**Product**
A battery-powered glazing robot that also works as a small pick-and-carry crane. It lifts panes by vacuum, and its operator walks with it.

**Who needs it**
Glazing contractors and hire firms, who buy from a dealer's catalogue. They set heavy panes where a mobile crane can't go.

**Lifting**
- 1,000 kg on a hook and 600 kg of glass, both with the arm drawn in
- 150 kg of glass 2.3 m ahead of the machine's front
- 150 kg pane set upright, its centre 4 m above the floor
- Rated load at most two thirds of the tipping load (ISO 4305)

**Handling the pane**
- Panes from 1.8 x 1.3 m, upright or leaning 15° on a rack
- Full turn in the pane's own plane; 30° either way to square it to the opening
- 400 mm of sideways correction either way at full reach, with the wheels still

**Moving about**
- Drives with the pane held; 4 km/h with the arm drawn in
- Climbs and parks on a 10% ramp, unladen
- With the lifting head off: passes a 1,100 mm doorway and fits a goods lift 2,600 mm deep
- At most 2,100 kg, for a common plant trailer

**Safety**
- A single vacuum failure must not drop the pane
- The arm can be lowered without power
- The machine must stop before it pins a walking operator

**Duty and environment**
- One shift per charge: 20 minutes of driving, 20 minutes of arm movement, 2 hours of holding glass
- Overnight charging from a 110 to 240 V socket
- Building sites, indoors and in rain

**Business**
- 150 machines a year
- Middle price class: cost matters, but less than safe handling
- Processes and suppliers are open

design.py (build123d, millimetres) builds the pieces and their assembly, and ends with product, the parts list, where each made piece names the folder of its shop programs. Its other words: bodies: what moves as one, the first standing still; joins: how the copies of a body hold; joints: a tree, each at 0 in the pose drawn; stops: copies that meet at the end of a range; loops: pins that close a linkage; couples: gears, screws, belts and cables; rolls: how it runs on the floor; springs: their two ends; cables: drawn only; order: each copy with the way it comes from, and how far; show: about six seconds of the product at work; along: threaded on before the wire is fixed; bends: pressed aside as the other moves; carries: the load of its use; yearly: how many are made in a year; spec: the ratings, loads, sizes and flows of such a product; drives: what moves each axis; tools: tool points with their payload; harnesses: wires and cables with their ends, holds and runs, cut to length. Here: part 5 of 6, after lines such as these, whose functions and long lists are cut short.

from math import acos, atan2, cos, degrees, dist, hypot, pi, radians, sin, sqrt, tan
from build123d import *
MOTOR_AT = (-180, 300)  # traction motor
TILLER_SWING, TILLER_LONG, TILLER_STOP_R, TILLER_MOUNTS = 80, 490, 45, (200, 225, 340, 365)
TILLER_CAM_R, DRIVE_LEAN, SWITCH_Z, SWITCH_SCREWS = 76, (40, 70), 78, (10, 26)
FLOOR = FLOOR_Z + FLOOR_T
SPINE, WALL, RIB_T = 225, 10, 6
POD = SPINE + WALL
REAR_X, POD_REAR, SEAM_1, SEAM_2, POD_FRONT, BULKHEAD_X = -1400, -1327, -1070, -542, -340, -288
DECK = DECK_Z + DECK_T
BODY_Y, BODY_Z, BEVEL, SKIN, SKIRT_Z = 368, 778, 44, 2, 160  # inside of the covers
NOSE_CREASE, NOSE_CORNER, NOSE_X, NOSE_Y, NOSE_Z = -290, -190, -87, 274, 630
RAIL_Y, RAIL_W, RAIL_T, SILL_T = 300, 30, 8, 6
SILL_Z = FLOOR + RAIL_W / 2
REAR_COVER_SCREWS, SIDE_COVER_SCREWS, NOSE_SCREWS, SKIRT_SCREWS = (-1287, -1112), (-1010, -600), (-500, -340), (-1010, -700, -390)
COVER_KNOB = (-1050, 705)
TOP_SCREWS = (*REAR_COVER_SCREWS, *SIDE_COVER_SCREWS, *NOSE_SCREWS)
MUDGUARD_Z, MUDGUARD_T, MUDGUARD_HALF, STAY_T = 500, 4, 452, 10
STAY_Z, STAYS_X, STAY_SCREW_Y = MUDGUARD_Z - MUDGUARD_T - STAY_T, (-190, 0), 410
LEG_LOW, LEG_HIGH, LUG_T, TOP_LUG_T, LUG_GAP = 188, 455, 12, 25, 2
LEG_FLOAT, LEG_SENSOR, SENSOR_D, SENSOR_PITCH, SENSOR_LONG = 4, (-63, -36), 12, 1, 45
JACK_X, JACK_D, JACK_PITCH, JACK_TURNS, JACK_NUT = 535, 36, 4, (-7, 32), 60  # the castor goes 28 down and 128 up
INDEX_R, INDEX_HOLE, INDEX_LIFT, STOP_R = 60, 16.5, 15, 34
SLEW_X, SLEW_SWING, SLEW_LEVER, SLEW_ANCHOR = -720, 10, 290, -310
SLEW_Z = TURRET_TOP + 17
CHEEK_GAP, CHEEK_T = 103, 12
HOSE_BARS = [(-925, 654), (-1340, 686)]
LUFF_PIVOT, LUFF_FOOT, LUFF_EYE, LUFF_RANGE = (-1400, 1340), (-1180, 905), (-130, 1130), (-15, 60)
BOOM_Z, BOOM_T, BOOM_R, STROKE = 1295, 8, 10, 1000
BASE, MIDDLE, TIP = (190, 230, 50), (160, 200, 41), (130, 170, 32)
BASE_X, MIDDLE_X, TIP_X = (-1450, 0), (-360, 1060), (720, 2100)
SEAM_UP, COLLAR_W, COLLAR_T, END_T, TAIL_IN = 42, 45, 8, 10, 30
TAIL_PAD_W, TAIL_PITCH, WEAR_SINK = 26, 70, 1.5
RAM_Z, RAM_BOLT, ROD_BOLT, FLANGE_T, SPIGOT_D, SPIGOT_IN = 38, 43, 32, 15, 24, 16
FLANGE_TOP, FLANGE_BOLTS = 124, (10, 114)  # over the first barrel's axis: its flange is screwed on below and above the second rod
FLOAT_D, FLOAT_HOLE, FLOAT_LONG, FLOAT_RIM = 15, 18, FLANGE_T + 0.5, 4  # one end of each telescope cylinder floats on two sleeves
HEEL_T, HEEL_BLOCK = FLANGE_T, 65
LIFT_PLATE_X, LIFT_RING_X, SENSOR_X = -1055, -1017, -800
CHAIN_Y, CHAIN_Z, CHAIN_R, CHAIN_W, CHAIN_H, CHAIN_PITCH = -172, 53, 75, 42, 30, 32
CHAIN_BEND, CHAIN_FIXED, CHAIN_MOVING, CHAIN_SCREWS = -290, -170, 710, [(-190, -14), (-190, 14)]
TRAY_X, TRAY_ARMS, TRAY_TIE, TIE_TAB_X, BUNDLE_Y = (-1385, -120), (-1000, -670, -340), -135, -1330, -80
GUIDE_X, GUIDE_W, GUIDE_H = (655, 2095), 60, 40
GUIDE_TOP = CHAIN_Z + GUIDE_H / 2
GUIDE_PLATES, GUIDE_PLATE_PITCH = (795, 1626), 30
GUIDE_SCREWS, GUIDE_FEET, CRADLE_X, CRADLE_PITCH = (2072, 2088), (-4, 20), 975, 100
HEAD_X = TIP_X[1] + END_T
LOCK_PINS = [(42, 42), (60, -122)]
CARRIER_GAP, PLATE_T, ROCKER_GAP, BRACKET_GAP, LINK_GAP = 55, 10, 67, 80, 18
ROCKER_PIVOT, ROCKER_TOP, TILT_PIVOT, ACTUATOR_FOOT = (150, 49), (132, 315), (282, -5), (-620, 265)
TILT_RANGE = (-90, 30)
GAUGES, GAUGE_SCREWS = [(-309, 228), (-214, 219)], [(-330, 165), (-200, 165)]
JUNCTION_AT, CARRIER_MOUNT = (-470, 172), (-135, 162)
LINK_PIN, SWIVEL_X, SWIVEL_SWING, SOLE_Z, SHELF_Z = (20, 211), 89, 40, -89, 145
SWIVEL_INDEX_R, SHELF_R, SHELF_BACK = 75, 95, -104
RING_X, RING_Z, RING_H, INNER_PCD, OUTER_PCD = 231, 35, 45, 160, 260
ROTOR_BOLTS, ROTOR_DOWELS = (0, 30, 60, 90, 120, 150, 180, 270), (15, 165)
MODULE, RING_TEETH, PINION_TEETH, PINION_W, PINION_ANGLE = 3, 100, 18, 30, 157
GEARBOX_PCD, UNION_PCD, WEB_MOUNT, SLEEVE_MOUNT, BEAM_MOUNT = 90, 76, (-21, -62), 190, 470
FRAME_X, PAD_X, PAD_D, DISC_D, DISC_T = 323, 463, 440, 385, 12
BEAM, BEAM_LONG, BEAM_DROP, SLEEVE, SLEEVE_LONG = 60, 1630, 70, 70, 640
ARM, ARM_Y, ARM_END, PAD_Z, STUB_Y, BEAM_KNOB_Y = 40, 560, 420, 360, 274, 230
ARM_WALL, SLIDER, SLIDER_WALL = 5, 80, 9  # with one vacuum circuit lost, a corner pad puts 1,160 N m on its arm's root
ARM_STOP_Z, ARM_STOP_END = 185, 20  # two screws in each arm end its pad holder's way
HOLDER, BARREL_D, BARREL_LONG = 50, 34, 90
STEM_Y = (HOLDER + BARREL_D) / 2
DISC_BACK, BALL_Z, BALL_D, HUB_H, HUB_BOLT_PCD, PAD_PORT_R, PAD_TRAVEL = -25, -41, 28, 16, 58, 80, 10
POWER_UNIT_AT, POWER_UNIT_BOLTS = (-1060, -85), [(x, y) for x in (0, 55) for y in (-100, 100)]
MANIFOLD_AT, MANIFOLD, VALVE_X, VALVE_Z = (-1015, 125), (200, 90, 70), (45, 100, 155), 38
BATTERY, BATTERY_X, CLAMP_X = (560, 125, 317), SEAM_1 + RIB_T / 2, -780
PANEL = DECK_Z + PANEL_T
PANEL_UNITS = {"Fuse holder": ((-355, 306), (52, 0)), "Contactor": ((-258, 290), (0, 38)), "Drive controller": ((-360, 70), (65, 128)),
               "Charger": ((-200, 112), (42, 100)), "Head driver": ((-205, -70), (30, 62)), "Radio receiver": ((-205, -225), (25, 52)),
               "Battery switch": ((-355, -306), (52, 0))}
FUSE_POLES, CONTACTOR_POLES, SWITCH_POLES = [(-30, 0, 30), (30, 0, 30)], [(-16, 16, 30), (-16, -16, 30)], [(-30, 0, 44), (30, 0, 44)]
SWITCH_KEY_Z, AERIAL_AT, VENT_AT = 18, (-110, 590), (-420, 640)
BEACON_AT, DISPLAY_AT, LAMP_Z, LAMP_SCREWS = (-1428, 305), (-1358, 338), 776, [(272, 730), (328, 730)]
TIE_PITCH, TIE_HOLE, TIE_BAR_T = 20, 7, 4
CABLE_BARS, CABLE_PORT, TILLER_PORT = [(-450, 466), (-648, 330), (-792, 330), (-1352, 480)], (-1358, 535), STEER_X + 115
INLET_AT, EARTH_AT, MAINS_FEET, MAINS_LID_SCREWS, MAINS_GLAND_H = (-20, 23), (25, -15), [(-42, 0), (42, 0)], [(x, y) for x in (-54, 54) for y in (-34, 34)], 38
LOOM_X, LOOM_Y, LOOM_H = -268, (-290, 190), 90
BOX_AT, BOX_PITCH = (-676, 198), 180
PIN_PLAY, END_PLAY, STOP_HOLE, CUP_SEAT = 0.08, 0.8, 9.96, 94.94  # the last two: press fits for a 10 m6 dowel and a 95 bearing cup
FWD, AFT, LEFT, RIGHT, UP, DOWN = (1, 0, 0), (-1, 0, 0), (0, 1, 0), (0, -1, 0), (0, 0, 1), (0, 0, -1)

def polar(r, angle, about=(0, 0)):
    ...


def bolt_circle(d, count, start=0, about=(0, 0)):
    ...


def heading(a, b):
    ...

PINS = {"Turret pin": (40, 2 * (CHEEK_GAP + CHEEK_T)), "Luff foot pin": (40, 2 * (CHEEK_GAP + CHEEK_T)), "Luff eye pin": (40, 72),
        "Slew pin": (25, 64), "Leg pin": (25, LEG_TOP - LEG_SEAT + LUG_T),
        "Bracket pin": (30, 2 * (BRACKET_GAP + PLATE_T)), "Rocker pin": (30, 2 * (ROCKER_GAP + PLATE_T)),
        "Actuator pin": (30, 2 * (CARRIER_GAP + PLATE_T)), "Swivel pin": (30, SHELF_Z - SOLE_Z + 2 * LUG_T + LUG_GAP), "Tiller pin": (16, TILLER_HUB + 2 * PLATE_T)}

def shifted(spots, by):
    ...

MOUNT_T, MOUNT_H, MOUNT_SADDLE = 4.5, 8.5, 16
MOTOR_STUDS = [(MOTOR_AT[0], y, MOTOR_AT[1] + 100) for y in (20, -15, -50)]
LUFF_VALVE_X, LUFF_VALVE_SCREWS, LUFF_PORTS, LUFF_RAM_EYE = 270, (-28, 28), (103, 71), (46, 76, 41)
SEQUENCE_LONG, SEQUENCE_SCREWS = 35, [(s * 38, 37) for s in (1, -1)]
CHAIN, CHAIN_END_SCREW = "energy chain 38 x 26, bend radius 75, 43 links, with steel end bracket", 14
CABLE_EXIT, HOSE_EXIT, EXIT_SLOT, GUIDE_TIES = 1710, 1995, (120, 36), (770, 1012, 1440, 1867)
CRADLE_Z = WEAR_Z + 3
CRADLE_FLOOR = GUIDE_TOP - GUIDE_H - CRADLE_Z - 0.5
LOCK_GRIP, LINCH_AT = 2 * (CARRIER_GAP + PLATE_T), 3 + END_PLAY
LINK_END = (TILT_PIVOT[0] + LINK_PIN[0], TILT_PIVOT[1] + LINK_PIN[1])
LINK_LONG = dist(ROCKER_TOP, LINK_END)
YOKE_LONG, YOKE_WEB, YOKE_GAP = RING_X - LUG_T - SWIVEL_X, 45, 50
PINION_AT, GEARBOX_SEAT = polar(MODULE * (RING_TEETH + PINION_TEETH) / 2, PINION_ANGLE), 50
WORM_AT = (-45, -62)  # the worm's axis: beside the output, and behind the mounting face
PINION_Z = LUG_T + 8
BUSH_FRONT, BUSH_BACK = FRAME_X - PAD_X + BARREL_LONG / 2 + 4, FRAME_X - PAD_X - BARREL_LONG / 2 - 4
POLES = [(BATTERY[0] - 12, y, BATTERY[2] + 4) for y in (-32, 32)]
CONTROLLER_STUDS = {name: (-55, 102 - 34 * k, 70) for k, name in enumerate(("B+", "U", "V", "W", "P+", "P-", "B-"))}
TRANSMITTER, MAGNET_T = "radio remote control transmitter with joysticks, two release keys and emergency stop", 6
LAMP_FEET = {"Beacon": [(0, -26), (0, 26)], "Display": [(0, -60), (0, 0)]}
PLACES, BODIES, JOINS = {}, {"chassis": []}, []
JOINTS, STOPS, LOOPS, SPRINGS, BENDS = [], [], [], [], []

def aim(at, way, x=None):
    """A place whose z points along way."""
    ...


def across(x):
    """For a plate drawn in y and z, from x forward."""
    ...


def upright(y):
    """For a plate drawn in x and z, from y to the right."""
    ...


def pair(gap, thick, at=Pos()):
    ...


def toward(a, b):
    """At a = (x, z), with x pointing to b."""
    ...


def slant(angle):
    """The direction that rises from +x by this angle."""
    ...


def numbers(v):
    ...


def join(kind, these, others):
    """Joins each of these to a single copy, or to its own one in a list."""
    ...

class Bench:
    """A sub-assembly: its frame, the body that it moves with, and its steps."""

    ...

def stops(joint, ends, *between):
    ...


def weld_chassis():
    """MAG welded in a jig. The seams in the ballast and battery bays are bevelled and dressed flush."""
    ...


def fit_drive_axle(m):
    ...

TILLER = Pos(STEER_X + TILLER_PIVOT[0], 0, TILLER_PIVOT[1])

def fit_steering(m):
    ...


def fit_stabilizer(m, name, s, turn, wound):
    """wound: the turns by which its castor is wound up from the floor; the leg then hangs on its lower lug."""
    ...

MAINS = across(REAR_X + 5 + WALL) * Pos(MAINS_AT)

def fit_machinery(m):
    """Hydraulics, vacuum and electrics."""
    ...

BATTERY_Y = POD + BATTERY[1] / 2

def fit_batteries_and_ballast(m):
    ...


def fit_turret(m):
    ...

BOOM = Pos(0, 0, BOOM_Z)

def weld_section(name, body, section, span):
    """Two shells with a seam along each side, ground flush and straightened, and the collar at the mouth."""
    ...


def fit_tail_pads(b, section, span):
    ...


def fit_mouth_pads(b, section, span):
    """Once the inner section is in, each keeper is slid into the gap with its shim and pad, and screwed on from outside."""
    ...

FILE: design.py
def fit_boom(m):
    tip, shells = weld_section("Tip", "tip", TIP, TIP_X)
    plate = tip.fit("Tip plate", across(TIP_X[1]), weld=shells)
    tip.fit("Tip lug", pair(CARRIER_GAP - PLATE_T - END_PLAY, PLATE_T, Pos(HEAD_X, 0, 0)), FWD, weld=plate)
    first, second = MIDDLE_X[0] + TAIL_IN, TIP_X[0] + TAIL_IN
    tip.unit(AFT, ("Second ram barrel", Pos(second, 0, RAM_Z)), ("Second ram rod", Pos(first, 0, RAM_Z), "middle"))
    for piece, back in (("Float sleeve", FLOAT_LONG), ("Cap screw M10x30", FLOAT_LONG + FLOAT_RIM)):
        tip.screws(piece, [(second - back, s * RAM_BOLT, RAM_Z) for s in (1, -1)], AFT, [(-100, 0, 0), (0, 0, 300)])
    fit_tail_pads(tip, TIP, TIP_X)

    middle, _ = weld_section("Middle", "middle", MIDDLE, MIDDLE_X)
    middle.fit("Cradle arm", Pos(0, 0, CRADLE_Z - RIB_T), RIGHT, weld=["Middle upper collar-1"])
    middle.take(tip, FWD)
    fit_mouth_pads(middle, MIDDLE, MIDDLE_X)
    middle.unit(AFT, ("First ram barrel", Pos(first, 0, -RAM_Z)), ("First ram rod", Pos(BASE_X[0], 0, -RAM_Z), "boom"))
    middle.screws("Cap screw M10x25", [(first - FLANGE_T, s * RAM_BOLT, z - RAM_Z) for z in FLANGE_BOLTS for s in (1, -1)], AFT, [(-100, 0, 0), (0, 0, 300)])
    middle.screws("Cap screw M10x30", [(first - FLANGE_T, s * ROD_BOLT, RAM_Z) for s in (1, -1)], AFT)
    middle.fit("Sequence valve", Pos(first, 0, -RAM_Z), [(-100, 0, 0), (0, 0, 300)])
    middle.screws("Cap screw M6x45", [(first - FLANGE_T - SEQUENCE_LONG, y, z - RAM_Z) for y, z in SEQUENCE_SCREWS], AFT, [(-100, 0, 0), (0, 0, 300)])
    fit_tail_pads(middle, MIDDLE, MIDDLE_X)
    middle.fit("Guide cradle", Pos(CRADLE_X, CHAIN_Y, CRADLE_Z))
    middle.screws("Countersunk screw M6x12", [(CRADLE_X + s * CRADLE_PITCH / 2, CHAIN_Y, CRADLE_Z + CRADLE_FLOOR - WEAR_SINK) for s in (1, -1)], UP)

    b, (trough, channel) = weld_section("Base", "boom", BASE, BASE_X)
    pivot, belly = (LUFF_PIVOT[0], 0, LUFF_PIVOT[1] - BOOM_Z), -BASE[1] / 2
    heel = b.fit("Heel boss", Pos(pivot) * upright(CHEEK_GAP - 3), weld=[channel])
    b.fit("Heel plate", across(BASE_X[0] - HEEL_T), AFT, weld=[trough, channel])
    b.fit("Luff lug", pair(21, 15, Pos(LUFF_EYE[0], 0, LUFF_EYE[1] - BOOM_Z)), DOWN, weld=[trough])
    b.fit("Tray arm", [Pos(x, 0, belly - RAIL_T) for x in TRAY_ARMS], DOWN, weld=[trough])
    b.fit("Tie tab", Pos(TIE_TAB_X, 0, belly - SILL_T), DOWN, weld=[trough])
    doubler = b.fit("Lifting plate", Pos(LIFT_PLATE_X, 0, -belly), weld=[channel])
    b.fit("Lifting ring", Pos(LIFT_RING_X, 0, RIB_T - belly), weld=doubler)
    b.fit("Bush 40", [Pos(pivot) * aim((0, s * (CHEEK_GAP - 3), 0), (0, s, 0)) for s in (1, -1)], press=heel)
    b.take(middle, FWD)
    fit_mouth_pads(b, BASE, BASE_X)
    valve = BASE_X[0] - FLOAT_LONG - FLOAT_RIM
    b.screws("Float sleeve", [(valve + FLOAT_RIM, s * ROD_BOLT, -RAM_Z) for s in (1, -1)], AFT)
    b.fit("Heel valve", Pos(valve, 0, -RAM_Z), AFT)
    b.screws("Cap screw M10x100", [(valve - HEEL_BLOCK, s * ROD_BOLT, -RAM_Z) for s in (1, -1)], AFT)
    b.fit("Boom sensor", Pos(SENSOR_X, 0, 65) * upright(-BASE[0] / 2))
    b.screws("Cap screw M6x12", [(SENSOR_X + s * 55, -BASE[0] / 2 - 5, 65) for s in (1, -1)], RIGHT)

    pivot, foot, eye = ((x, 0, z) for x, z in (LUFF_PIVOT, LUFF_FOOT, LUFF_EYE))
    m.joint("luff", "hinge", "turret", "boom", pivot, RIGHT, LUFF_RANGE)
    pad = m.strut("luff ram", ("Luff barrel", "Luff rod"), "turret", "boom", foot, eye, (953, 1553), UP, bushes="Luff eye bush") * Pos(LUFF_VALVE_X, 0, 0)
    m.fit("Luff valve", pad, LEFT, "luff ram barrel")
    m.fit("Cap screw M8x120", [pad * aim((x, 166, 0), LEFT) for x in LUFF_VALVE_SCREWS], body="luff ram barrel")
    m.pin("Luff foot pin", foot, RIGHT, "turret", lock=UP)
    m.take(b, UP)
    m.pin("Turret pin", pivot, RIGHT, "turret", lock=DOWN)
    m.screws("Grease nipple", [(x, CHEEK_GAP + CHEEK_T + 6, z) for x, z in (LUFF_PIVOT, LUFF_FOOT)], LEFT, body="turret")
    m.pin("Luff eye pin", eye, RIGHT, "boom", lock=AFT)
    m.screws("Grease nipple", [(LUFF_EYE[0], PINS["Luff eye pin"][1] / 2 + 6, LUFF_EYE[1])], LEFT, body="boom")
    b.joint("first stage", "slide", "boom", "middle", (BASE_X[1], 0, 0), FWD, (-STROKE, 0))
    b.joint("second stage", "slide", "middle", "tip", (MIDDLE_X[1], 0, 0), FWD, (-STROKE, 0))
    stops("first stage", (-STROKE, 0), "First ram barrel-1", "First ram rod-1")
    stops("second stage", (-STROKE, 0), "Second ram barrel-1", "Second ram rod-1")


def fit_energy_chain(m):
    b, belly = Bench("chain", "boom", BOOM), -BASE[1] / 2
    b.steps = m.steps
    b.fit("Chain tray", Pos(0, CHAIN_Y, belly))
    b.screws("Countersunk screw M4x10", [(x, CHAIN_Y, belly + 3) for x in TRAY_ARMS], UP)
    chain, bracket = b.unit(UP, ("Energy chain", Pos(CHAIN_BEND, 0, CHAIN_Z - CHAIN_R) * upright(CHAIN_Y)), ("Chain end", Pos(CHAIN_MOVING, CHAIN_Y, CHAIN_Z), "tip"))
    b.screws("Button screw M5x12", [(x, CHAIN_Y + y, belly + 4.5) for x, y in CHAIN_SCREWS], UP)
    b.screws("Lock nut M5", [(x, CHAIN_Y + y, belly) for x, y in CHAIN_SCREWS], DOWN, [(0, 0, -100), (0, -700, 0)])
    end = sum(GUIDE_SCREWS) / 2
    guide = Bench("guide", "tip", BOOM)
    channel = guide.fit("Guide channel", Pos(0, CHAIN_Y, GUIDE_TOP))
    guide.fit("Guide bracket", Pos(end, 0, 0))
    guide.fit("Vacuum couplings", Pos(end, CHAIN_Y, GUIDE_TOP + 4))
    guide.screws("Cap screw M6x40", [(x, CHAIN_Y, GUIDE_TOP + 26) for x in GUIDE_SCREWS], UP)
    guide.screws("Lock nut M6", [(x, CHAIN_Y, GUIDE_TOP - 3) for x in GUIDE_SCREWS], DOWN)
    guide.fit("Guide plate", [Pos(x, CHAIN_Y, GUIDE_TOP) for x in GUIDE_PLATES])
    guide.screws("Button screw M5x6", [(x, CHAIN_Y + s * GUIDE_PLATE_PITCH / 2, GUIDE_TOP + 3) for x in GUIDE_PLATES for s in (1, -1)], UP)
    guide.fit("Slot grommet", [Pos(x, CHAIN_Y, GUIDE_TOP) for x in (CABLE_EXIT, HOSE_EXIT)], snap=channel)
    b.take(guide, UP)
    for s in (1, -1):
        b.screws("Button screw M5x8", [(CHAIN_MOVING + CHAIN_END_SCREW, CHAIN_Y + s * GUIDE_W / 2, CHAIN_Z - 4)], (0, s, 0), [(0, s * 20, 0), (0, 0, 400)], "tip")
    BENDS.extend([chain, other] for other in (*channel, bracket))
    b.screws("Button screw M8x12", [(end, -TIP[0] / 2 - 4, z) for z in GUIDE_FEET], RIGHT, body="tip")


HEAD = Pos(HEAD_X, 0, BOOM_Z)
WRIST = HEAD * Pos(TILT_PIVOT[0], 0, TILT_PIVOT[1])
FRAME = WRIST * Pos(0, 0, RING_Z)
# Each pad: its side, its arm's y, its height, where its port lies, and where its hose leaves
PADS = [(s, y, z, port, hose) for s in (1, -1) for y, z, port, hose in ((STUB_Y, 0, UP, (0, -s, 0)), (ARM_Y, PAD_Z, (0, s, 0), DOWN), (ARM_Y, -PAD_Z, DOWN, (0, s, 0)))]


def build_rotator():
    """The swivel yoke with its slewing ring, gearmotor and centre sleeve."""
    b, back = Bench("rotator", "yoke", FRAME), across(RING_X - LUG_T)
    plate = b.fit("Ring plate", back)
    levels = [z + LUG_T + LUG_GAP - RING_Z for z in (SOLE_Z, SHELF_Z)]
    yoke = [b.fit(piece, Pos(SWIVEL_X, 0, z), AFT, weld=plate)[0] for piece, z in zip(("Lower yoke plate", "Upper yoke plate"), levels)]
    webs = pair(YOKE_GAP, RAIL_T, Pos(RING_X - LUG_T, 0, 0))
    b.fit("Yoke web", webs, AFT, weld=plate + yoke)
    b.fit("Swivel lock boss", Pos(SWIVEL_X + SWIVEL_INDEX_R, 0, levels[1] + LUG_T), weld=yoke[1:])
    b.fit("Pinion guard", Pos(RING_X, *PINION_AT) * Rot(PINION_ANGLE, 0, 0), FWD, weld=plate)
    handle = b.fit("Swivel handle", Pos(RING_X - LUG_T, -50, 152), AFT, weld=plate)
    b.fit("Handle grip", Pos(RING_X - LUG_T - 68, 0, 152 + 85) * upright(RAIL_T / 2 - 50), UP, weld=handle)
    b.fit("Bush 30", [aim((SWIVEL_X, 0, z), DOWN) for z in levels], [(0, 0, -30), (-300, 0, 0)], press=[yoke])
    dowel = b.fit("Short stop pin", Pos(SWIVEL_X + STOP_R, 0, levels[0] + LUG_T - 24), DOWN, press=yoke[:1])
    b.mounts([webs[1] * Pos(*WEB_MOUNT, RAIL_T) * Rot(0, 0, -90)])
    box = back * Pos(PINION_AT)
    worm, keyed = box * aim((WORM_AT[0], -108, WORM_AT[1]), (0, -1, 0), FWD), box * Rot(0, 0, PINION_ANGLE)
    b.unit(AFT, ("Worm gearbox", box), ("Planetary stage", worm), ("Rotation motor", worm * Pos(0, 0, 55)), ("Gearbox shaft", keyed, "pinion"))
    b.fit("Button screw M8x25", [box * Pos(*spot, LUG_T) for spot in bolt_circle(GEARBOX_PCD, 4, 45)])
    b.fit("Short stop pin", [back * Pos(spot) for spot in bolt_circle(INNER_PCD, 2)], press=plate)
    b.unit(FWD, ("Slewing inner ring", across(RING_X)), ("Slewing gear ring", across(RING_X), "pad frame"))
    b.fit("Cap screw M12x30", [back * aim((*spot, 0), DOWN) for spot in bolt_circle(INNER_PCD, 8, 22.5)])
    for piece, z in (("Pinion", 0), ("Pin cap 40", PINION_W), ("Countersunk screw M6x16", PINION_W + 6)):
        b.fit(piece, keyed * Pos(0, 0, PINION_Z + z), body="pinion")

    hub = Bench("frame centre", "pad frame", FRAME)
    rotor = hub.fit("Rotor plate", across(RING_X + RING_H))
    centre = hub.fit("Centre sleeve", Pos(FRAME_X, 0, -BEAM_DROP) * upright(0), FWD, weld=rotor)
    hub.fit("Stub arm", [Pos(FRAME_X + 1, s * STUB_Y, SLEEVE / 2 - BEAM_DROP) for s in (1, -1)], weld=centre)
    hub.fit("Weld nut", [aim((FRAME_X - SLEEVE / 2, s * BEAM_KNOB_Y, -BEAM_DROP), AFT) for s in (1, -1)], weld=centre)
    hub.fit("Short stop pin", [across(RING_X + RING_H - LUG_T) * Pos(polar(OUTER_PCD / 2, a)) for a in ROTOR_DOWELS], AFT, press=rotor)
    hub.fit("Main beam", Pos(FRAME_X + 1, 0, -BEAM_DROP) * upright(0), [(0, 1400, 0)])
    hub.screws("Long star knob", [(FRAME_X + BEAM / 2 - 83, s * BEAM_KNOB_Y, -BEAM_DROP) for s in (1, -1)], AFT)
    b.take(hub, FWD)
    b.fit("Cap screw M12x30", [across(RING_X + RING_H + LUG_T) * Pos(polar(OUTER_PCD / 2, a)) for a in ROTOR_BOLTS], body="pad frame")
    b.unit(AFT, ("Union housing", back), ("Union rotor", back, "pad frame"))
    b.fit("Cap screw M6x16", [back * aim((*spot, -8), DOWN) for spot in bolt_circle(UNION_PCD, 2, 90)])
    return b, dowel[0], b.plunger("swivel lock", (SWIVEL_X + SWIVEL_INDEX_R, 0, levels[1] + 2 * LUG_T))


def fit_pads(m):
    """Cross arms, pad holders and pads."""
    f = Bench("pads", "pad frame", FRAME)
    f.steps = m.steps
    for k, s in enumerate((1, -1), 1):
        arm = Bench(f"cross arm {k}", "pad frame", FRAME * Pos(FRAME_X, s * ARM_Y, -BEAM_DROP))
        back = 1 + BEAM / 2 + SLIDER_WALL - SLIDER / 2  # the knob draws the sleeve's front wall against the beam
        slider = arm.fit("Arm sleeve", Pos(back, 0, 0) * upright(0))
        arm.fit("Upper arm", Pos(1, 0, SLIDER / 2), weld=slider)
        arm.fit("Lower arm", aim((1, 0, -SLIDER / 2), DOWN, FWD), weld=slider)
        arm.fit("Weld nut", aim((back - SLIDER / 2, 0, 0), AFT), weld=slider)
        f.take(arm, (0, s, 0))
        f.screws("Long star knob", [(FRAME_X + BEAM / 2 - 83, s * ARM_Y, -BEAM_DROP)], AFT)
    f.mounts([aim((FRAME_X + x, s * y, -BEAM_DROP), FWD, RIGHT) for s in (1, -1) for x, y in ((SLEEVE / 2, SLEEVE_MOUNT), (BEAM / 2 + 1, BEAM_MOUNT))])
    for k, (s, y, z, _, _) in enumerate(PADS, 1):
        holder, way = Bench(f"holder {k}", "pad frame", FRAME * Pos(FRAME_X, s * y, z)), DOWN if z < 0 else UP
        slider = holder.fit("Holder sleeve", Pos())
        guide = holder.fit("Holder barrel", aim((-BARREL_LONG / 2, s * STEM_Y, 0), FWD), (0, s, 0), weld=slider)
        holder.fit("Weld nut", aim((-HOLDER / 2, 0, 0), AFT), weld=slider)
        holder.fit("Bush 16", [aim((end * BARREL_LONG / 2, s * STEM_Y, 0), (end, 0, 0)) for end in (1, -1)], press=guide)
        f.take(holder, way)
        f.screws("Short star knob", [(FRAME_X + ARM / 2 - ARM_WALL - 54, s * y, z)], AFT)
        arm, end = ("Stub arm", 45) if z == 0 else ("Upper arm", ARM_END) if z > 0 else ("Lower arm", -ARM_END - 30)
        f.fit("Tube plug", aim((FRAME_X + 1, s * y, end), way, FWD), press=[f"{arm}-{1 + (s < 0)}"])
        if z:
            f.screws("Button screw M6x8", [(FRAME_X + 1, s * (y + ARM / 2), at) for at in (way[2] * ARM_STOP_Z, end - way[2] * ARM_STOP_END)], (0, s, 0))
    for k, (s, y, z, port, hose) in enumerate(PADS, 1):
        at, stem = aim((PAD_X, s * (y + STEM_Y), z), FWD, port), f"stem {k}"
        pad = Bench(f"pad {k}", f"pad {k}", FRAME * at)
        disc = pad.fit("Pad disc", Pos(0, 0, DISC_BACK))
        pad.fit("Ball seat", Pos(0, 0, BALL_Z), DOWN, weld=disc)
        lip = pad.fit("Pad lip", Pos(), glue=disc)
        pad.fit("Pad band", aim((0, 0, DISC_BACK), UP, (-at.x_axis.direction.Y, -at.y_axis.direction.Y, 0)), DOWN, clamp=lip)
        ball = pad.fit("Pad stem", Pos(), DOWN, stem)
        hub = pad.fit("Pad hub", aim((0, 0, BALL_Z), DOWN, FWD))
        pad.screws("Hex bolt M8x20", [(*spot, BALL_Z - 8) for spot in bolt_circle(HUB_BOLT_PCD, 4, 45)], DOWN)
        pad.fit("Pad elbow", aim((PAD_PORT_R, 0, DISC_BACK), DOWN, (0, Vector(hose).dot(at.y_axis.direction), 0)))
        spring = pad.fit("Pad spring", Pos(0, 0, BUSH_FRONT), DOWN, stem)
        f.take(pad, FWD)
        for piece, back in (("Washer M12", 0), ("Lock nut M12", 2.5)):
            f.fit(piece, at * aim((0, 0, BUSH_BACK - back), DOWN), body=stem)
        pad.joint(f"pad {k} give", "slide", "pad frame", stem, (0, 0, BUSH_FRONT), DOWN, (0, PAD_TRAVEL))
        # The spring presses hub and ball together. The stem ends the lean
        pad.joint(f"pad {k} ball", "ball", stem, f"pad {k}", (0, 0, BALL_Z), UP, range=dict.fromkeys(("tilt", "lean", "turn"), [-5, 5]), holds_by=hub + ball)
        SPRINGS.append({"copy": spring[0], "from": ["pad frame", pad.point(0, 0, BUSH_FRONT)], "to": [f"pad {k}", pad.point(0, 0, BALL_Z - HUB_H)]})


def fit_head(m):
    b = Bench("head", "tip", HEAD)
    pivot, top, tilt, foot, link_end = ((x, 0, z) for x, z in (ROCKER_PIVOT, ROCKER_TOP, TILT_PIVOT, ACTUATOR_FOOT, LINK_END))
    plates = b.fit("Carrier plate", upright(CARRIER_GAP + PLATE_T))
    ties = b.fit("Carrier tie", [Pos(105, 0, 0) * Rot(0, 90, 0), Pos(-565, 0, 146)], RIGHT, weld=plates)
    doubler = b.fit("Carrier doubler", upright(CARRIER_GAP), weld=plates)
    brace = b.fit("Carrier brace", Pos(-265, 0, 142), RIGHT, weld=doubler)
    doubler = b.fit("Carrier doubler", upright(PLATE_T - CARRIER_GAP), weld=brace)
    plates += b.fit("Carrier plate", upright(-CARRIER_GAP), weld=ties + doubler)
    tilt_boss = b.fit("Tilt boss", Pos(tilt) * upright(BRACKET_GAP - LUG_GAP), weld=plates)
    b.fit("Bush 30", [Pos(tilt) * aim((0, s * (BRACKET_GAP - LUG_GAP), 0), (0, s, 0)) for s in (1, -1)], press=tilt_boss)

    w = Bench("wrist", "bracket", WRIST)
    sides = w.fit("Bracket side", upright(BRACKET_GAP + PLATE_T))
    sole = w.fit("Bracket sole", Pos(SWIVEL_X, 0, SOLE_Z), RIGHT, weld=sides)
    shelf = w.fit("Bracket shelf", Pos(SWIVEL_X, 0, SHELF_Z), RIGHT, weld=sides)
    w.fit("Bracket side", upright(-BRACKET_GAP), weld=sole + shelf)
    rotator, dowel, lock = build_rotator()
    w.take(rotator, [(0, 0, 20), (600, 0, 0)])
    w.pin("Swivel pin", (SWIVEL_X, 0, SOLE_Z + PINS["Swivel pin"][1] / 2), UP, lock=AFT)
    b.take(w, FWD)
    b.pin("Bracket pin", tilt, body="bracket", lock=UP)
    b.joint("tilt", "hinge", "tip", "bracket", tilt, RIGHT, TILT_RANGE)
    w.joint("swivel", "hinge", "bracket", "yoke", (SWIVEL_X, 0, 0), UP, (-SWIVEL_SWING, SWIVEL_SWING), after={"swivel lock": INDEX_LIFT}, holds_by=[lock, *shelf])
    stops("swivel", (-SWIVEL_SWING, SWIVEL_SWING), dowel, *sole)
    rotator.joint("rotation", "hinge", "yoke", "pad frame", (RING_X, 0, 0), FWD)
    rotator.joint("pinion", "hinge", "yoke", "pinion", (RING_X, *PINION_AT), FWD)

    link = Bench("link", "link", HEAD * toward(ROCKER_TOP, LINK_END))
    cheeks = link.fit("Link plate", upright(LINK_GAP + PLATE_T))
    webs = link.fit("Link web", [Pos(LINK_LONG / 2 + 8, 0, s * 20) for s in (1, -1)], RIGHT, weld=cheeks)
    cheeks += link.fit("Link plate", upright(-LINK_GAP), weld=webs)
    for s, cheek in zip((1, -1), cheeks):
        link.fit("Bush 30", [aim((x, s * (LINK_GAP + PLATE_T), 0), (0, s, 0)) for x in (0, LINK_LONG)], press=[cheek])
    b.take(link, UP)
    inner = LINK_GAP + PLATE_T + LUG_GAP
    b.fit("Long spacer", [Pos(link_end) * aim((0, s * inner, 0), (0, s, 0)) for s in (1, -1)], UP, "bracket")
    b.pin("Bracket pin", link_end, body="bracket", lock=UP)
    for s, plate, at in zip((1, -1), plates, pair(ROCKER_GAP, PLATE_T, toward(ROCKER_PIVOT, ROCKER_TOP))):
        b.fit("Bush 30", Pos(pivot) * aim((0, s * (CARRIER_GAP + PLATE_T), 0), (0, s, 0)), press=[plate])
        b.fit("Rocker", at, (0, s, 0), "rocker")
    b.pin("Rocker pin", pivot, body="rocker", lock=slant(heading(ROCKER_PIVOT, ROCKER_TOP)))
    b.joint("rocker", "hinge", "tip", "rocker", pivot, RIGHT)
    b.joint("link", "hinge", "rocker", "link", top, RIGHT)
    LOOPS.append({"between": ["link", "bracket"], "at": b.point(*link_end), "axis": list(RIGHT)})
    b.strut("actuator", ("Tilt actuator", "Tilt rod"), "tip", "rocker", foot, top, (627, 1027), [(-60, 0, 30), (0, 0, 500)])
    for piece, at, y, body, lock in (("Actuator pin", foot, LINK_GAP, None, DOWN), ("Rocker pin", top, inner, "rocker", slant(heading(ROCKER_TOP, ROCKER_PIVOT)))):
        b.fit("Short spacer", [Pos(at) * aim((0, s * y, 0), (0, s, 0)) for s in (1, -1)], UP, body)
        b.pin(piece, at, body=body, lock=lock)

    wall = -CARRIER_GAP - PLATE_T
    b.mounts([upright(wall) * Pos(CARRIER_MOUNT) * Rot(0, 0, 190)])
    b.fit("Junction box", upright(wall) * Pos(JUNCTION_AT))
    b.screws("Cap screw M6x10", [(JUNCTION_AT[0] + s * 42, wall - 4, JUNCTION_AT[1]) for s in (1, -1)], RIGHT)
    gauges = Bench("gauges", "tip", HEAD * upright(wall - 32))
    gauges.fit("Gauge plate", Pos())
    for centre in GAUGES:
        gauges.unit(UP, ("Vacuum gauge", Pos(*centre, 3)), ("Gauge dial", Pos(*centre, 6)))
        gauges.screws("Cap screw M3x6", [(*spot, 5) for spot in bolt_circle(75, 3, 90, centre)], UP)
    b.screws("Gauge spacer", [(x, wall, z) for x, z in GAUGE_SCREWS], RIGHT)
    b.take(gauges, RIGHT)
    b.screws("Button screw M6x45", [(x, wall - 35, z) for x, z in GAUGE_SCREWS], RIGHT)

    m.take(b, [(200, 0, 0), (0, 0, 900)])
    for x, z in LOCK_PINS:
        m.fit("Lock pin", HEAD * aim((x, LOCK_GRIP / 2, z), RIGHT, FWD), LEFT, "tip")
        m.fit("Linch pin", HEAD * aim((x, -LOCK_GRIP / 2 - LINCH_AT, z), RIGHT, FWD), [(0, 0, 50), (0, -40, 0), (0, 0, -400)], "tip", snap=[BODIES["tip"][-1]])
    fit_pads(m)


def fit_signals(m):
    b = Bench("signals", "chassis")
    b.fit("Lamp bracket", Pos())
    for piece, at in (("Beacon", BEACON_AT), ("Display", DISPLAY_AT)):
        b.fit(piece, Pos(*at, LAMP_Z))
        b.screws("Cap screw M5x12", [(*spot, LAMP_Z - 4) for spot in shifted(LAMP_FEET[piece], at)], DOWN)
    m.take(b, LEFT)
    box = aim((POD_REAR, -RAIL_Y, LAMP_SCREWS[0][1]), AFT, LEFT)
    m.unit(RIGHT, ("Stop box", box), ("Stop button", box * Pos(0, 0, 42)))
    m.screws("Cap screw M6x10", [(POD_REAR - 4, s * y, z) for y, z in LAMP_SCREWS for s in (1, -1)], AFT)
    r = Bench("transmitter", "chassis", aim((POD_REAR - MAGNET_T, -RAIL_Y - 5, 380), AFT, UP))
    handset, _ = r.unit(UP, ("Transmitter", Pos()), ("Transmitter stop", Pos(0, 0, 40)))
    magnets = r.fit("Transmitter magnet", [Pos(s * 55, 0, 0) for s in (1, -1)], DOWN, glue=[handset])
    m.take(r, RIGHT)
    join("magnet", magnets, ["Rear rib-2"])


def fit_covers(m):
    m.fit("Mudguard", Pos(), [(0, 0, 10), (700, 0, 0)])
    m.screws("Button screw M8x12", [(x, s * STAY_SCREW_Y, MUDGUARD_Z) for x in STAYS_X for s in (1, -1)], UP)
    nose = Bench("nose", "chassis")
    hood = nose.fit("Nose hood", Pos())
    cheek = nose.fit("Left nose cheek", Pos(), LEFT, weld=hood)
    nose.fit("Vent baffle", Pos(VENT_AT[0], BODY_Y, VENT_AT[1]), RIGHT, weld=cheek)
    nose.fit("Right nose cheek", Pos(), RIGHT, weld=hood)
    nose.screws("Aerial", [(NOSE_X + SKIN, *AERIAL_AT)], FWD)
    nose.screws("Lock nut M12", [(NOSE_X, *AERIAL_AT)], AFT)
    m.take(nose, [(0, 0, 8), (900, 0, 0)])
    m.fit("Switch key", PLACES["Battery switch"][0] * aim((0, -58, SWITCH_KEY_Z), RIGHT, FWD))
    left = Bench("left side cover", "chassis")
    left.fit("Left cover", Pos())
    left.fit("Document box", Pos(*BOX_AT, BODY_Z + SKIN))
    left.screws("Button screw M6x10", [(BOX_AT[0] + s * BOX_PITCH / 2, BOX_AT[1], BODY_Z) for s in (1, -1)], DOWN)
    m.take(left, [(0, 10, 0), (0, 0, 8), (0, 700, 0)])
    for piece, s in (("Right cover", -1), ("Left ballast cover", 1), ("Right ballast cover", -1)):
        m.fit(piece, Pos(), (0, s, 0))
    m.screws("Button screw M6x10", [(x, s * RAIL_Y, BODY_Z + SKIN) for x in TOP_SCREWS for s in (1, -1)], UP)
    for s in (1, -1):
        m.screws("Button screw M6x8", [(x, s * (BODY_Y + SKIN), SILL_Z + 3) for x in REAR_COVER_SCREWS + SKIRT_SCREWS], (0, s, 0))
        m.screws("Cover screw", [(COVER_KNOB[0], s * (BODY_Y + SKIN), COVER_KNOB[1])], (0, s, 0))


machine = Bench("machine", "chassis")
machine.take(weld_chassis(), UP)
fit_drive_axle(machine)
fit_steering(machine)
fit_machinery(machine)
fit_batteries_and_ballast(machine)
fit_turret(machine)
fit_boom(machine)
fit_energy_chain(machine)
fit_head(machine)
fit_signals(machine)
fit_covers(machine)
fit_stabilizer(machine, "left leg", 1, 90, 0)
fit_stabilizer(machine, "right leg", -1, 180, JACK_TURNS[1])


# ---------------------------------------------------------------- Wiring and hoses
CAN = ["KEY", "GND", "CAN_H", "CAN_L"]
# The control board's sockets, from pin 1 on. No two take the same plug.
SOCKETS = {"J1": ["+24V", "GND", "GND", "+24V", "VAC_1", "VAC_2"],  # pin 4 feeds 5 and 6 only on the test bench
           "J2": [*CAN, "COIL", "CONTACTOR", "STOP_1", "COIL", "STOP_2", "VALVES"],
           "J3": ["VALVES", "VALVES", "VALVES", "SLEW_A", "SLEW_B", "KEY", "TELE_A", "TELE_B", "LUFF_A", "LUFF_B", "GND", "CENTRED"],
           "J4": [net for k in (1, 2) for net in (f"VAC_{k}", f"PUMP_{k}", f"VAC_{k}", f"CALL_{k}", f"VAC_OK_{k}", "VALVES", f"RELEASE_{k}")],
           "J5": [*CAN, "KEY_IN", "STOP_IN", "STOP_1", "FUSED", "HELD", *CAN, None, "STOP_IN", "STOP_2", "GND", "QUIET"],
           "J6": [*CAN, "KEY", "GND", "P_ROD", "P_BORE"],
           "J7": [net for k in (1, 2) for net in ("KEY", "GND", f"LEG_{k}")],
           "J8": ["KEY", "UNPLUGGED"]}

# Rails, all 24 V, from two 12 V 180 Ah batteries in series; the master switch is in their minus lead.
#   BATT     200 A slow fuse, by a busbar to the main contactor. The charger feeds it through 20 A and returns to the batteries' side of the master
#            switch (MINUS), so it charges with the machine isolated
#   B+       behind the contactor, by a busbar: the drive controller. It runs the pump (3 kW, 156 A on P+, P-) or the traction motor (2 kW, 105 A on U, V, W, and
#            310 A for seconds), never both, and holds the battery's current to 165 A, the head's included
#   HEAD     behind the contactor, 30 A: head driver, one motor at a time (tilt 22 A, and 25 A at its relief; rotation 10.5 A, its brake on HOLD+, HOLD-)
#   VAC_1, VAC_2   5 A each, live with the key off: each pump follows its own vacuum switch (CALL), with no processor in between
#   +24V     7.5 A, to the control board, where it splits into
#     FUSED    2 A, live with the key off: the board's 5 V, and the beacon, which sounds unless QUIET is held low, and from its own cell if the supply fails
#     KEY_IN   2 A, through the key switch to KEY: all that is on the CAN bus, the sensors (LEG_1, LEG_2: a stabilizer is out and bears), and, through the
#              charger's inhibit contact (UNPLUGGED), the coil of the supervisor's relay: on mains nothing drives
#     STOP_IN  4 A, through that relay, the stop button's two channels (STOP_1, STOP_2) and the radio's two stop relays to COIL (the contactor)
#              and VALVES (six hydraulic coils and the two vacuum release valves)
# The mains reaches only the charger, which is double insulated; its earth goes to the chassis. Inlet and earth stud are wired inside the mains box.
HARNESSES, WIRED = [], "Stop box-1"  # most of them are laid just before the covers go on
CAN_COLOURS = ("brown", "blue", "white", "black")
CAN_PINS, SENSOR_PINS = (2, 3, 4, 5), (1, 3, 2, 4)  # on M12 to CiA 303-1, and plus, minus and two signals on M8 to IEC 60947-5-2
HEAVY, OIL, AIR = {50: 11.6, 95: 15.1}, 12, 8  # across the cables of 50 and 95 mm2, a hydraulic hose and a vacuum hose
LUG_LONG = {50: 52, 95: 65}  # DIN 46235, from the stud to the barrel's end
BARS = {f"{name}-{k}": spot for name, spots in (("Cable bar", CABLE_BARS), ("Hose bar", HOSE_BARS)) for k, spot in enumerate(spots, 1)}


def harness(name, ends, holds, runs, wires=(), cables=(), after=WIRED):
    HARNESSES.append({"name": name, "after": after, "ends": ends, "holds": holds, "runs": runs, "wires": list(wires), "cables": list(cables)})


def turned(frame, way):
    return numbers((frame * Pos(way)).position - frame.position)


def end(on, by, at, out, frame=Pos(), **more):
    return {"on": on, "by": by, "at": numbers((frame * Pos(at)).position), "out": turned(frame, out), **more}


def socket(ref):
    return {"board": "Control board-1", "ref": ref}


def on_panel(unit, by, at, out=UP, **more):
    return end(f"{unit}-1", by, at, out, Pos(*PANEL_UNITS[unit][0], PANEL), **more)


def tie(on, at, along, frame=Pos()):
    return {"tie": on, "at": numbers((frame * Pos(at)).position), "along": turned(frame, along)}


def on_bar(bar, y, d, side=UP, along=AFT):
    """A tie that holds a bundle of diameter d against one side of a cross bar."""
    x, z = BARS[bar]
    return tie(bar, Vector(x, y, z) + Vector(side) * (TIE_BAR_T + d) / 2, along)


def on_mount(k, d):
    return tie(f"Tie mount-{k}", (0, -MOUNT_SADDLE, MOUNT_H + d / 2), FWD, PLACES["Tie mount"][k - 1])


def cable(kind, start, finish, nets, amps, pins=range(1, 7), to=range(1, 7)):
    """A cable whose cores start on pins and end on the pins in to."""
    cores = [[net, str(a), str(b), colour, amps] for net, a, b, colour in zip(nets, pins, to, (*CAN_COLOURS, "grey", "pink"))]
    return {"kind": kind, "from": start, "to": finish, "cores": cores}


def from_board(kind, ref, pins, finish, amps, to=range(1, 7)):
    return cable(kind, ref, finish, [SOCKETS[ref][pin - 1] for pin in pins], amps, pins, to)


def air(colour, start="a", finish="b"):
    return {"kind": f"{colour} PU hose 8x5", "d": AIR, "from": start, "to": finish}


def later(items, step=WIRED):
    return {key: {**item, "after": step} for key, item in items.items()}


def covered(cover, *via):
    return {"via": list(via), "cover": cover}

def wire_power():
    """The heavy cables, each with two crimped tube lugs of its size for M8 (DIN 46235). Each runs straight to the end of its lugs' barrels, which its length includes."""
    def lug(unit, at, out):
        return on_panel(unit, "ring M8", at, out, row=UP)

    def pole(k, s, side):
        return end(f"Battery-{k}", "ring M8", POLES[side], UP, Pos(BATTERY_X, s * BATTERY_Y, FLOOR), row=FWD)

    def lead(name, net, colour, a, b, way, mm2=95, amps=165, **holds):
        first, last = (numbers(Vector(e["at"]) + Vector(e["out"]) * LUG_LONG[mm2] + Vector(e["row"]) * HEAVY[mm2] / 2) for e in (a, b))
        harness(name, {"a": {**a, "mm2": mm2}, "b": {**b, "mm2": mm2}}, holds, [["a", way[0], first, *way[1:], last, "b"]], [[net, "a.1", "b.1", f"{mm2} mm2 {colour} flex", amps]], after="@battery clamp 2")

    stud = {name: lug("Drive controller", at, {"B+": LEFT, "B-": RIGHT}.get(name, AFT)) for name, at in CONTROLLER_STUDS.items()}
    lead("Battery plus", "PLUS", "red", pole(1, 1, 1), lug("Fuse holder", FUSE_POLES[0], AFT), [212])
    lead("Battery link", "MIDDLE", "black", pole(1, 1, 0), pole(2, -1, 1), [700, (-520, 200, 600), (-535, 0, 595), (-520, -200, 600)])
    lead("Battery minus", "MINUS", "black", pole(2, -1, 0), lug("Battery switch", SWITCH_POLES[0], AFT), [222])
    lead("Controller return", "GND", "black", lug("Battery switch", SWITCH_POLES[1], LEFT), stud["B-"], [288])
    for phase, at, y in zip("UVW", MOTOR_STUDS, (100, 60, 20)):
        lead(f"Traction {phase}", phase, "orange", stud[phase], end("Transaxle-1", "ring M8", at, AFT, row=UP), [285, (-505, y + 22, 550), "t", 290], 50, 105,
             t=on_bar("Cable bar-1", y, HEAVY[50], DOWN, FWD))
    for net, colour, y, tied in (("P+", "red", 18, -60), ("P-", "black", -18, -100)):
        motor = end("Power unit-1", "ring M8", (190, y, 222), FWD, Pos(*POWER_UNIT_AT, FLOOR), row=UP)
        lead(f"Pump {colour}", net, colour, stud[net], motor, [475, (-550, y, 610), (-580, y - 60, 430), "t", 232], amps=156, t=on_bar("Cable bar-2", tied, HEAVY[95]))
    ends = {"a": on_panel("Drive controller", "Micro-Fit 2x3", (-72, -85, 30), AFT), "b": end("Transaxle-1", "Deutsch 6", (MOTOR_AT[0], -105, MOTOR_AT[1] + 75), UP)}
    harness("Brake and speed sensor", ends, {"t": on_bar("Cable bar-1", -20, 7, DOWN, FWD)}, [["a", 195, (-495, -20, 530), "t", 320, (-283, -70, 460), "b"]],
            cables=[cable("6x0.5 cable", "a", "b", ("BRAKE+", "BRAKE-", "SPEED+", "SPEED-", "SPEED_A", "SPEED_B"), 1)], after="@electrics")
    ends = {"a": on_panel("Charger", "lead", (5.5, -60, 62)), "b": end("Charging inlet-1", "screw", (0, 0, -14), DOWN, PLACES["Charging inlet"][0])}
    ends["pe"] = end("Earth stud-1", "ring M6", (*EARTH_AT, 5), LEFT, MAINS, row=FWD)
    holds = {"t1": on_bar("Cable bar-2", -160, 7), "t2": on_bar("Cable bar-3", -160, 7), "t3": on_bar("Cable bar-4", -140, 7, DOWN, LEFT), "t4": on_bar("Cable bar-4", 0, 7, DOWN, LEFT),
             "gland": {"by": "Mains gland-1", "at": numbers((PLACES["Mains gland"][0] * Pos(0, 0, 16)).position), "along": UP}}
    # The cord hangs in a drip loop, and enters the box from below.
    way = ["a", 805, (-230, 30, 690), (-440, -55, 690), (-550, -120, 620), (-570, -150, 400), "t1", 145, "t2", 620, (-1080, -182, 455), (-1300, -186, 458), "t3", 141, "t4", 260, (-1350, 55, 380), "gland", 102, "b"]
    harness("Mains lead", ends, holds, [way, ["b", 75, "pe"]], [["PE", "b.3", "pe.1", "1.5 mm2 green-yellow"]], [cable("2x1.5 H05RN-F cable", "a", "b", ("L", "N"), 4.5)], after="@electrics")


def wire_panel():
    """Supplies, stop chain and CAN bus between the units on the electrics panel, tied along the loom bar."""
    ends = {"radio": on_panel("Radio receiver", "Micro-Fit 2x4", (0, 0, 36)), "J1": socket("J1"), "J2": socket("J2"),
            "head": on_panel("Head driver", "Micro-Fit 2x2", (15, -30, 34)), "feed": on_panel("Head driver", "ring M5", (0, 53, 20), row=LEFT, pitch=20),
            "earth": on_panel("Drive controller", "spade 6.3", (45, -60, 58), row=LEFT, pitch=10), "minus": on_panel("Drive controller", "ring M5", (45, 105, 58), LEFT, row=UP),
            "drive": on_panel("Drive controller", "Superseal 4", (35, 60, 58)), "charger": on_panel("Charger", "Mega-Fit 2", (0, 50, 62)),
            "coil": on_panel("Contactor", "spade 6.3", (25, 0, 74), row=FWD, pitch=10), "tap": on_panel("Contactor", "ring M5", (52, -15, 20), row=FWD),
            **{name: on_panel("Fuse holder", "spade 6.3", (0, y, 40), row=FWD, pitch=12) for name, y in (("fuses", 7), ("vacuum", -7))},
            "battery": on_panel("Battery switch", "ring M8", SWITCH_POLES[0], LEFT, row=UP), "inhibit": on_panel("Charger", "Superseal 2", (0, 15, 62)), "J7": socket("J7"), "J8": {**socket("J8"), "out": FWD},
            **{f"leg{k}": end(f"Leg sensor-{k}", "M12 4", (0, 0, SENSOR_LONG), UP, at, keyed="by its side") for k, at in enumerate(PLACES["Leg sensor"], 1)}}
    holds = {f"t{k}": tie("Loom bar-1", (LOOM_X, y, PANEL + LOOM_H + d / 2), LEFT) for k, (y, d) in enumerate(((-230, 8), (-20, 14.5), (75, 14.5), (175, 13)))}
    runs = [covered("twisted", "J2", 135, "radio"), covered("tape", "t1", 96, "t2", 101, "t3"), ["t3", 240, "fuses"], ["t3", 210, "vacuum"], ["t3", 140, "coil"], ["t3", 160, "tap"],
            ["t3", 90, "minus"], ["J1", 160, "t1"], ["J2", 190, "t1"], ["head", 150, (-250, -60, 665), "t1"], ["feed", 120, "t1"], ["earth", 130, "t2"], ["t2", 95, "drive"], ["t2", 165, "charger"],
            ["t2", 105, "inhibit"], ["J8", 230, "t1"], ["t0", 211, "t1"], ["J7", 150, "t0"], ["battery", 170, "t0"], ["leg2", 230, (-258, -320, 672), "t0"], ["t3", 285, (-275, 300, 670), "leg1"]]
    wires = [["+24V", "fuses.1", "J1.1", "1.25 mm2 red", 6], *[[f"VAC_{k}", f"vacuum.{k}", f"J1.{4 + k}", "0.75 mm2 red", 2] for k in (1, 2)],
             *[["GND", f"earth.{k}", f"J1.{1 + k}", "1.25 mm2 black", 5] for k in (1, 2)],
             ["CHARGE", "charger.1", "fuses.2", "AWG12 red", 15], ["MINUS", "charger.2", "battery.1", "AWG12 black", 15],
             *[[net, f"J8.{k}", f"inhibit.{k}", "0.5 mm2 grey", 0.02] for k, net in enumerate(SOCKETS["J8"], 1)],
             ["HEAD", "tap.1", "feed.1", "6 mm2 red flex", 22], ["GND", "minus.1", "feed.2", "6 mm2 black flex", 22],
             ["COIL", "J2.5", "coil.1", "0.5 mm2 orange", 0.4], ["CONTACTOR", "J2.6", "coil.2", "0.5 mm2 violet", 0.4],
             *[[SOCKETS["J2"][k + 1], f"J2.{k + 2}", f"radio.{k}", "0.5 mm2 yellow", 2] for k in (5, 6, 7, 8)]]
    for a, b in (("J2", "radio"), ("J2", "drive"), ("drive", "head")):
        wires += [[net, f"{a}.{k}", f"{b}.{k}", f"0.34 mm2 {colour}", 0.3] for k, (net, colour) in enumerate(zip(CAN, CAN_COLOURS), 1)]
    legs = [from_board("3x0.25 cable", "J7", pins, f"leg{k}", 0.01, (1, 3, 4)) for k, pins in ((1, (1, 2, 3)), (2, (4, 5, 6)))]
    harness("Panel", ends, holds, runs, wires, legs, after="@electrics")
    ends = {"a": on_panel("Radio receiver", "SMA", (31, 10, 22), FWD), "b": end("Aerial-1", "lead", (0, 0, -18), DOWN, PLACES["Aerial"][0])}
    harness("Aerial lead", ends, {}, [["a", 260, (-135, -165, 660), "b"]], cables=[{"kind": "coax", "d": 2.8, "from": "a", "to": "b"}])


def wire_hydraulics():
    block_at, slew, luff = Pos(*MANIFOLD_AT, FLOOR), Pos(SLEW_X + SLEW_ANCHOR, SLEW_LEVER - 22, SLEW_Z + 45), PLACES["Luff valve"][0]

    def hose(name, adapter, b, way, last=WIRED, **holds):
        """It is screwed to the manifold at once, and led on when the boom is up."""
        a = end(f"Hose adapter-{adapter}", "fitting", (0, 0, 20), UP, PLACES["Hose adapter"][adapter - 1])
        harness(name, {"a": a, **later({"b": b}, last)}, later(holds), [["a", *way, "b"]],
                cables=[{"kind": "black hydraulic hose DN6, 225 bar", "d": OIL, "from": "a", "to": "b"}], after="@valve block")

    for name, adapter, x, z, way in (("Pressure hose", 7, -18, 70, [225, (-1090, 110, 222)]), ("Return hose", 8, 0, 150, [315, (-1115, 150, 260)])):
        hose(name, adapter, end("Power unit-1", "fitting", (x, 65, z), LEFT, Pos(*POWER_UNIT_AT, FLOOR)), way, "@valve block")
    for k, line in enumerate("AB"):
        hose(f"Slew hose {line}", 1 + k, end("Slew barrel-1", "fitting", (85 + 27 * k, 0, 0), RIGHT, slew), [455, (-950 + 25 * k, 195, 560)])
        y = (1 - k) * TIE_PITCH
        hose(f"Telescope hose {line}", 3 + k, end("Heel valve-1", "fitting", (-50, 40 - 30 * k, -36), DOWN, PLACES["Heel valve"][0]),
             [510, (-865, y + 10, 570), "t1", 418, "t2", 660], t1=on_bar("Hose bar-1", y, OIL), t2=on_bar("Hose bar-2", y, OIL, DOWN))
        y = (3 - k) * TIE_PITCH
        hose(f"Luff hose {line}", 5 + k, end("Luff valve-1", "fitting", (-45, LUFF_PORTS[k], -10), AFT, luff),
             [490, (-865, y + 2, 570), "t", 520, (-1110, y + 15, 780)], t=on_bar("Hose bar-1", y, OIL))
    valves = {"slew": (1, 4, 5), "tele": (2, 7, 8), "luff": (3, 9, 10)}
    ends = {name: end(f"Cartridge valve-{k}", "Deutsch 3", (x, -33, VALVE_Z + 20), UP, block_at, keyed="by the length of its branch") for k, (name, x) in enumerate(zip(valves, VALVE_X), 1)}
    ends.update(J3=socket("J3"), centre=end("Slew barrel-1", "M8 4", (138, 0, 0), RIGHT, slew, after=WIRED))
    runs = [covered("ties", "J3", 445, (-505, -85, 540), (-530, 40, 380), "t1", 145, "t2"), ["t2", 225, "slew"], ["t2", 170, "tele"], ["t2", 120, "luff"],
            ["t2", 425, (-830, 130, 370), (-880, 208, 560), "centre"]]
    cables = [*[from_board("3x0.5 cable", "J3", pins, name, 0.5) for name, pins in valves.items()], from_board("3x0.25 cable", "J3", (6, 11, 12), "centre", 0.01, (1, 3, 4))]
    harness("Valves", ends, {"t1": on_bar("Cable bar-2", 80, 12), "t2": on_bar("Cable bar-3", 80, 12)}, runs, cables=cables, after="@electrics")


def wire_vacuum():
    ends, cables = {"J4": socket("J4")}, []
    for k, colour, pump, tank in ((1, "red", (1, 2), range(3, 8)), (2, "blue", (8, 9), range(10, 15))):
        at_pump, at_tank = PLACES["Vacuum pump"][k - 1], PLACES["Vacuum tank"][k - 1]
        harness(f"Suction hose {colour}", {"a": end(f"Vacuum pump-{k}", "fitting", (40, 0, 110), UP, at_pump), "b": end(f"Vacuum tank-{k}", "fitting", (-25, 0, 202), AFT, at_tank)},
                {}, [["a", 170, "b"]], cables=[air(colour)], after="Vacuum tank-2")
        ends[f"pump{k}"] = end(f"Vacuum pump-{k}", "Superseal 2", (-20, 0, 74), UP, at_pump, keyed="by its side")
        ends[f"tank{k}"] = end(f"Vacuum tank-{k}", "Superseal 5", (0, 0, 235), UP, at_tank, keyed="by its side")
        cables += [from_board("2x0.75 cable", "J4", pump, f"pump{k}", 2), from_board("5x0.5 cable", "J4", tank, f"tank{k}", 0.3)]
    holds = {"t1": on_bar("Cable bar-1", -60, 11, UP, LEFT), "t2": on_bar("Cable bar-1", 80, 11, UP, LEFT), "y": {"at": [-500, -155, 535], "along": DOWN}}
    runs = [["J4", 78, "y", 142, (-455, -105, 480), "t1", 141, "t2", 145, "tank1"], ["t2", 325, (-520, 170, 440), "pump1"], ["y", 190, (-440, -160, 500), "tank2"], ["y", 305, "pump2"]]
    harness("Vacuum", ends, holds, runs, cables=cables, after="@electrics")


def wire_rear():
    """Tiller with its position switch, display with key switch, beacon and stop button."""
    x, z = CABLE_PORT
    ends = {"stop": end("Stop box-1", "M12 4", (POD_REAR - 23, -RAIL_Y, LAMP_SCREWS[0][1] - 24), DOWN),
            "display": end("Display-1", "M12 8", (DISPLAY_AT[0] - 4, BEACON_AT[1], LAMP_Z), DOWN), "beacon": end("Beacon-1", "M8 4", (*BEACON_AT, LAMP_Z), DOWN),
            "tiller": end("Tiller head-1", "M12 5", (8, -38, TILLER_LONG + 14), DOWN, TILLER, fitted_in_place=True)}
    holds = {"t1": on_bar("Cable bar-2", -200, 14), "t2": on_bar("Cable bar-3", -200, 14), "t3": on_bar("Cable bar-4", -120, 14, UP, LEFT), "t4": on_bar("Cable bar-4", 120, 11, UP, LEFT),
             "gland": {"by": "Cable gland-1", "at": [TILLER_PORT, 0, DECK + 18], "along": UP}, "arm": on_mount(1, 5.7), "top": on_mount(3, 5.7),
             "y": {"at": [x - 12, BEACON_AT[1], LAMP_Z - 150], "along": UP}}
    runs = [covered("ties", "J5", 378, (-505, -200, 545), (-560, -200, 380), "t1", 145, "t2", 660, (-1080, -200, 465), (-1300, -200, 480), "t3", 241, "t4"),
            covered("sleeve", "t4", 268, (x, SPINE - 15, z), (x, POD + 15, z), "y"), ["y", 115, "display"], ["y", 145, "beacon"], ["stop", 335, (x, -POD - 15, z), (x, 15 - SPINE, z), "t3"],
            ["t3", 455, (REAR_X + 35, -8, z), (REAR_X - 10, 0, z + 3), (TILLER_PORT + 40, 0, z - 5), "gland", 510, (-1690, -45, 790), "arm", 140, "top", 128, "tiller"]]
    cables = [from_board("4x0.34 screened robot cable", "J5", (10, 11, 12, 13), "tiller", 0.2, CAN_PINS), from_board("5x0.5 screened cable", "J5", (1, 2, 3, 4, 5), "display", 1.5, (*CAN_PINS, 6)),
              from_board("4x0.25 cable", "J5", (8, 17, 9, 18), "beacon", 0.2, SENSOR_PINS), from_board("4x0.5 cable", "J5", (6, 7, 15, 16), "stop", 2)]
    harness("Rear", {**later({"J5": socket("J5")}, "Well pan-1"), **later(ends)}, holds, runs, cables=cables, after="@electrics")
    ends = {"a": end("Tiller switch-1", "lead", (-3, -30, SWITCH_Z + 34), UP, TILLER), "b": end("Tiller head-1", "M8 4", (-13, -38, TILLER_LONG + 16), DOWN, TILLER)}
    harness("Tiller switch lead", ends, {"t1": on_mount(2, 3.9), "t2": on_mount(4, 3.9)}, [["a", 115, "t1", 140, "t2", 112, "b"]],
            cables=[cable("4x0.14 cable", "a", "b", ("LEAN+", "LEAN-", "BRAKING", "DRIVING"), 0.02, to=SENSOR_PINS)])


def on_gauge(k, angle):
    return end(f"Vacuum gauge-{k}", "fitting", (*polar(24, angle), -42), (*polar(1, angle), 0), PLACES["Vacuum gauge"][k - 1])


def on_coupling(k, x, out):
    return end("Vacuum couplings-1", "fitting", (x, 54 - 36 * k, 11), out, PLACES["Vacuum couplings"][0])


def on_junction(by, at, out):
    return end("Junction box-1", by, at, out, PLACES["Junction box"][0])


HEAD_CORES = {"TILT+": ("brown 4 mm2", 22), "TILT-": ("blue 4 mm2", 22), "TURN+": ("white 2.5 mm2", 10.5), "TURN-": ("black 2.5 mm2", 10.5),
              "HOLD+": ("grey 0.5 mm2", 0.5), "HOLD-": ("pink 0.5 mm2", 0.5)}


def wire_boom():
    """Head cable and both vacuum hoses: under the kingpin, up the turret, along the boom and through the energy chain."""
    d, thin, belly, roof = 22, 18, BOOM_Z - BASE[1] / 2, BOOM_Z + GUIDE_TOP
    ends = {"J6": socket("J6"), "driver": on_panel("Head driver", "Powerpole 6", (-36, 8, 22), AFT, row=LEFT), "head": on_junction("M23 6", (14, 30, 28), LEFT),
            "luff": end("Luff valve-1", "M8 4", (-45, 87, 15), AFT, PLACES["Luff valve"][0])}
    for k in (1, 2):
        ends[f"tank{k}"], ends[f"coupling{k}"] = end(f"Vacuum tank-{k}", "fitting", (-25, 0, 224), AFT, PLACES["Vacuum tank"][k - 1]), on_coupling(k, -26, AFT)
    holds = {"c1": on_bar("Cable bar-2", 20, d), "c2": on_bar("Cable bar-3", 20, d), "t1": on_bar("Hose bar-1", -40, d), "t2": on_bar("Hose bar-2", -60, d, DOWN),
             "tray": tie("Chain tray-1", (TRAY_TIE, CHAIN_Y, belly + 5 + thin / 2), AFT), "loop": tie("Guide channel-1", (GUIDE_TIES[3], CHAIN_Y, roof + 7), FWD),
             **{f"g{k}": tie("Guide channel-1", (x, CHAIN_Y, roof - 5 - thin / 2), AFT) for k, x in enumerate(GUIDE_TIES, 1)},
             "y": {"at": [CABLE_EXIT - 130, CHAIN_Y, roof - 5 - thin / 2], "along": AFT}}
    # The stretch along the boom is tied on at the bench, the rest on the machine.
    ends = {**later(ends), "sensor": end("Boom sensor-1", "M12 5", (0, -50, 20), RIGHT, PLACES["Boom sensor"][0])}
    holds = {**later(holds), "tab": tie("Tie tab-1", (TIE_TAB_X, BUNDLE_Y, belly + d / 2), FWD),
             **{f"a{k}": tie(f"Tray arm-{k}", (x, BUNDLE_Y, belly + d / 2), FWD) for k, x in enumerate(TRAY_ARMS, 1)}}
    runs = [["driver", 580, (-300, -62, 592), (-450, -62, 595), (-505, -50, 520), (-550, 0, 380), "c1"], ["J6", 450, (-530, -170, 540), (-560, -20, 380), "c1"],
            ["tank1", 315, "c1"], ["tank2", 340, "c1"], ["t1", 525, (-1120, 20, 780), "luff"], ["a1", 250, "sensor"],
            covered("braid", "c1", 145, "c2", 415, (-865, 10, 430), (-860, -30, 580), "t1", 418, "t2", 730, (-1408, -65, 780), (-1440, -75, 1080), "tab", 331, "a1", 331, "a2", 331, "a3",
                    400, (-130, -72, belly + 5), (-70, -90, belly + 5), (-52, -135, belly + 10), (-90, CHAIN_Y, belly + 14), "tray"),
            {"via": ["tray", 1463, (CHAIN_BEND, CHAIN_Y, belly + 16), (CHAIN_BEND - CHAIN_R, CHAIN_Y, BOOM_Z + CHAIN_Z - CHAIN_R), (CHAIN_BEND, CHAIN_Y, BOOM_Z + CHAIN_Z), "g1"], "chain": True},
            {"via": ["g1", 242, "g2", 428, "g3", 140, "y", 287, "g4"], "in": "Guide channel-1"},
            ["y", 290, (CABLE_EXIT, CHAIN_Y, roof), "loop", 693, (2010, -165, 1430), (2020, -150, 1540), (1880, -130, 1635), (1720, -105, 1640), "head"],
            *[["g4", 195, (HOSE_EXIT - 15, CHAIN_Y + s * 8, roof), f"coupling{k}"] for k, s in ((1, 1), (2, -1))]]
    cores = [[net, str(k), str(k), *core] for k, (net, core) in enumerate(HEAD_CORES.items(), 1)]
    cables = [{"kind": "6x2.5 hybrid robot cable for energy chains", "d": 11.2, "from": "driver", "to": "head", "cores": cores}, air("red", "tank1", "coupling1"), air("blue", "tank2", "coupling2"),
              from_board("4x0.25 screened robot cable", "J6", (1, 2, 3, 4), "sensor", 0.1, CAN_PINS), from_board("4x0.25 screened robot cable", "J6", (5, 6, 7, 8), "luff", 0.04, SENSOR_PINS)]
    harness("Boom", ends, holds, runs, cables=cables, after="Boom sensor-1")
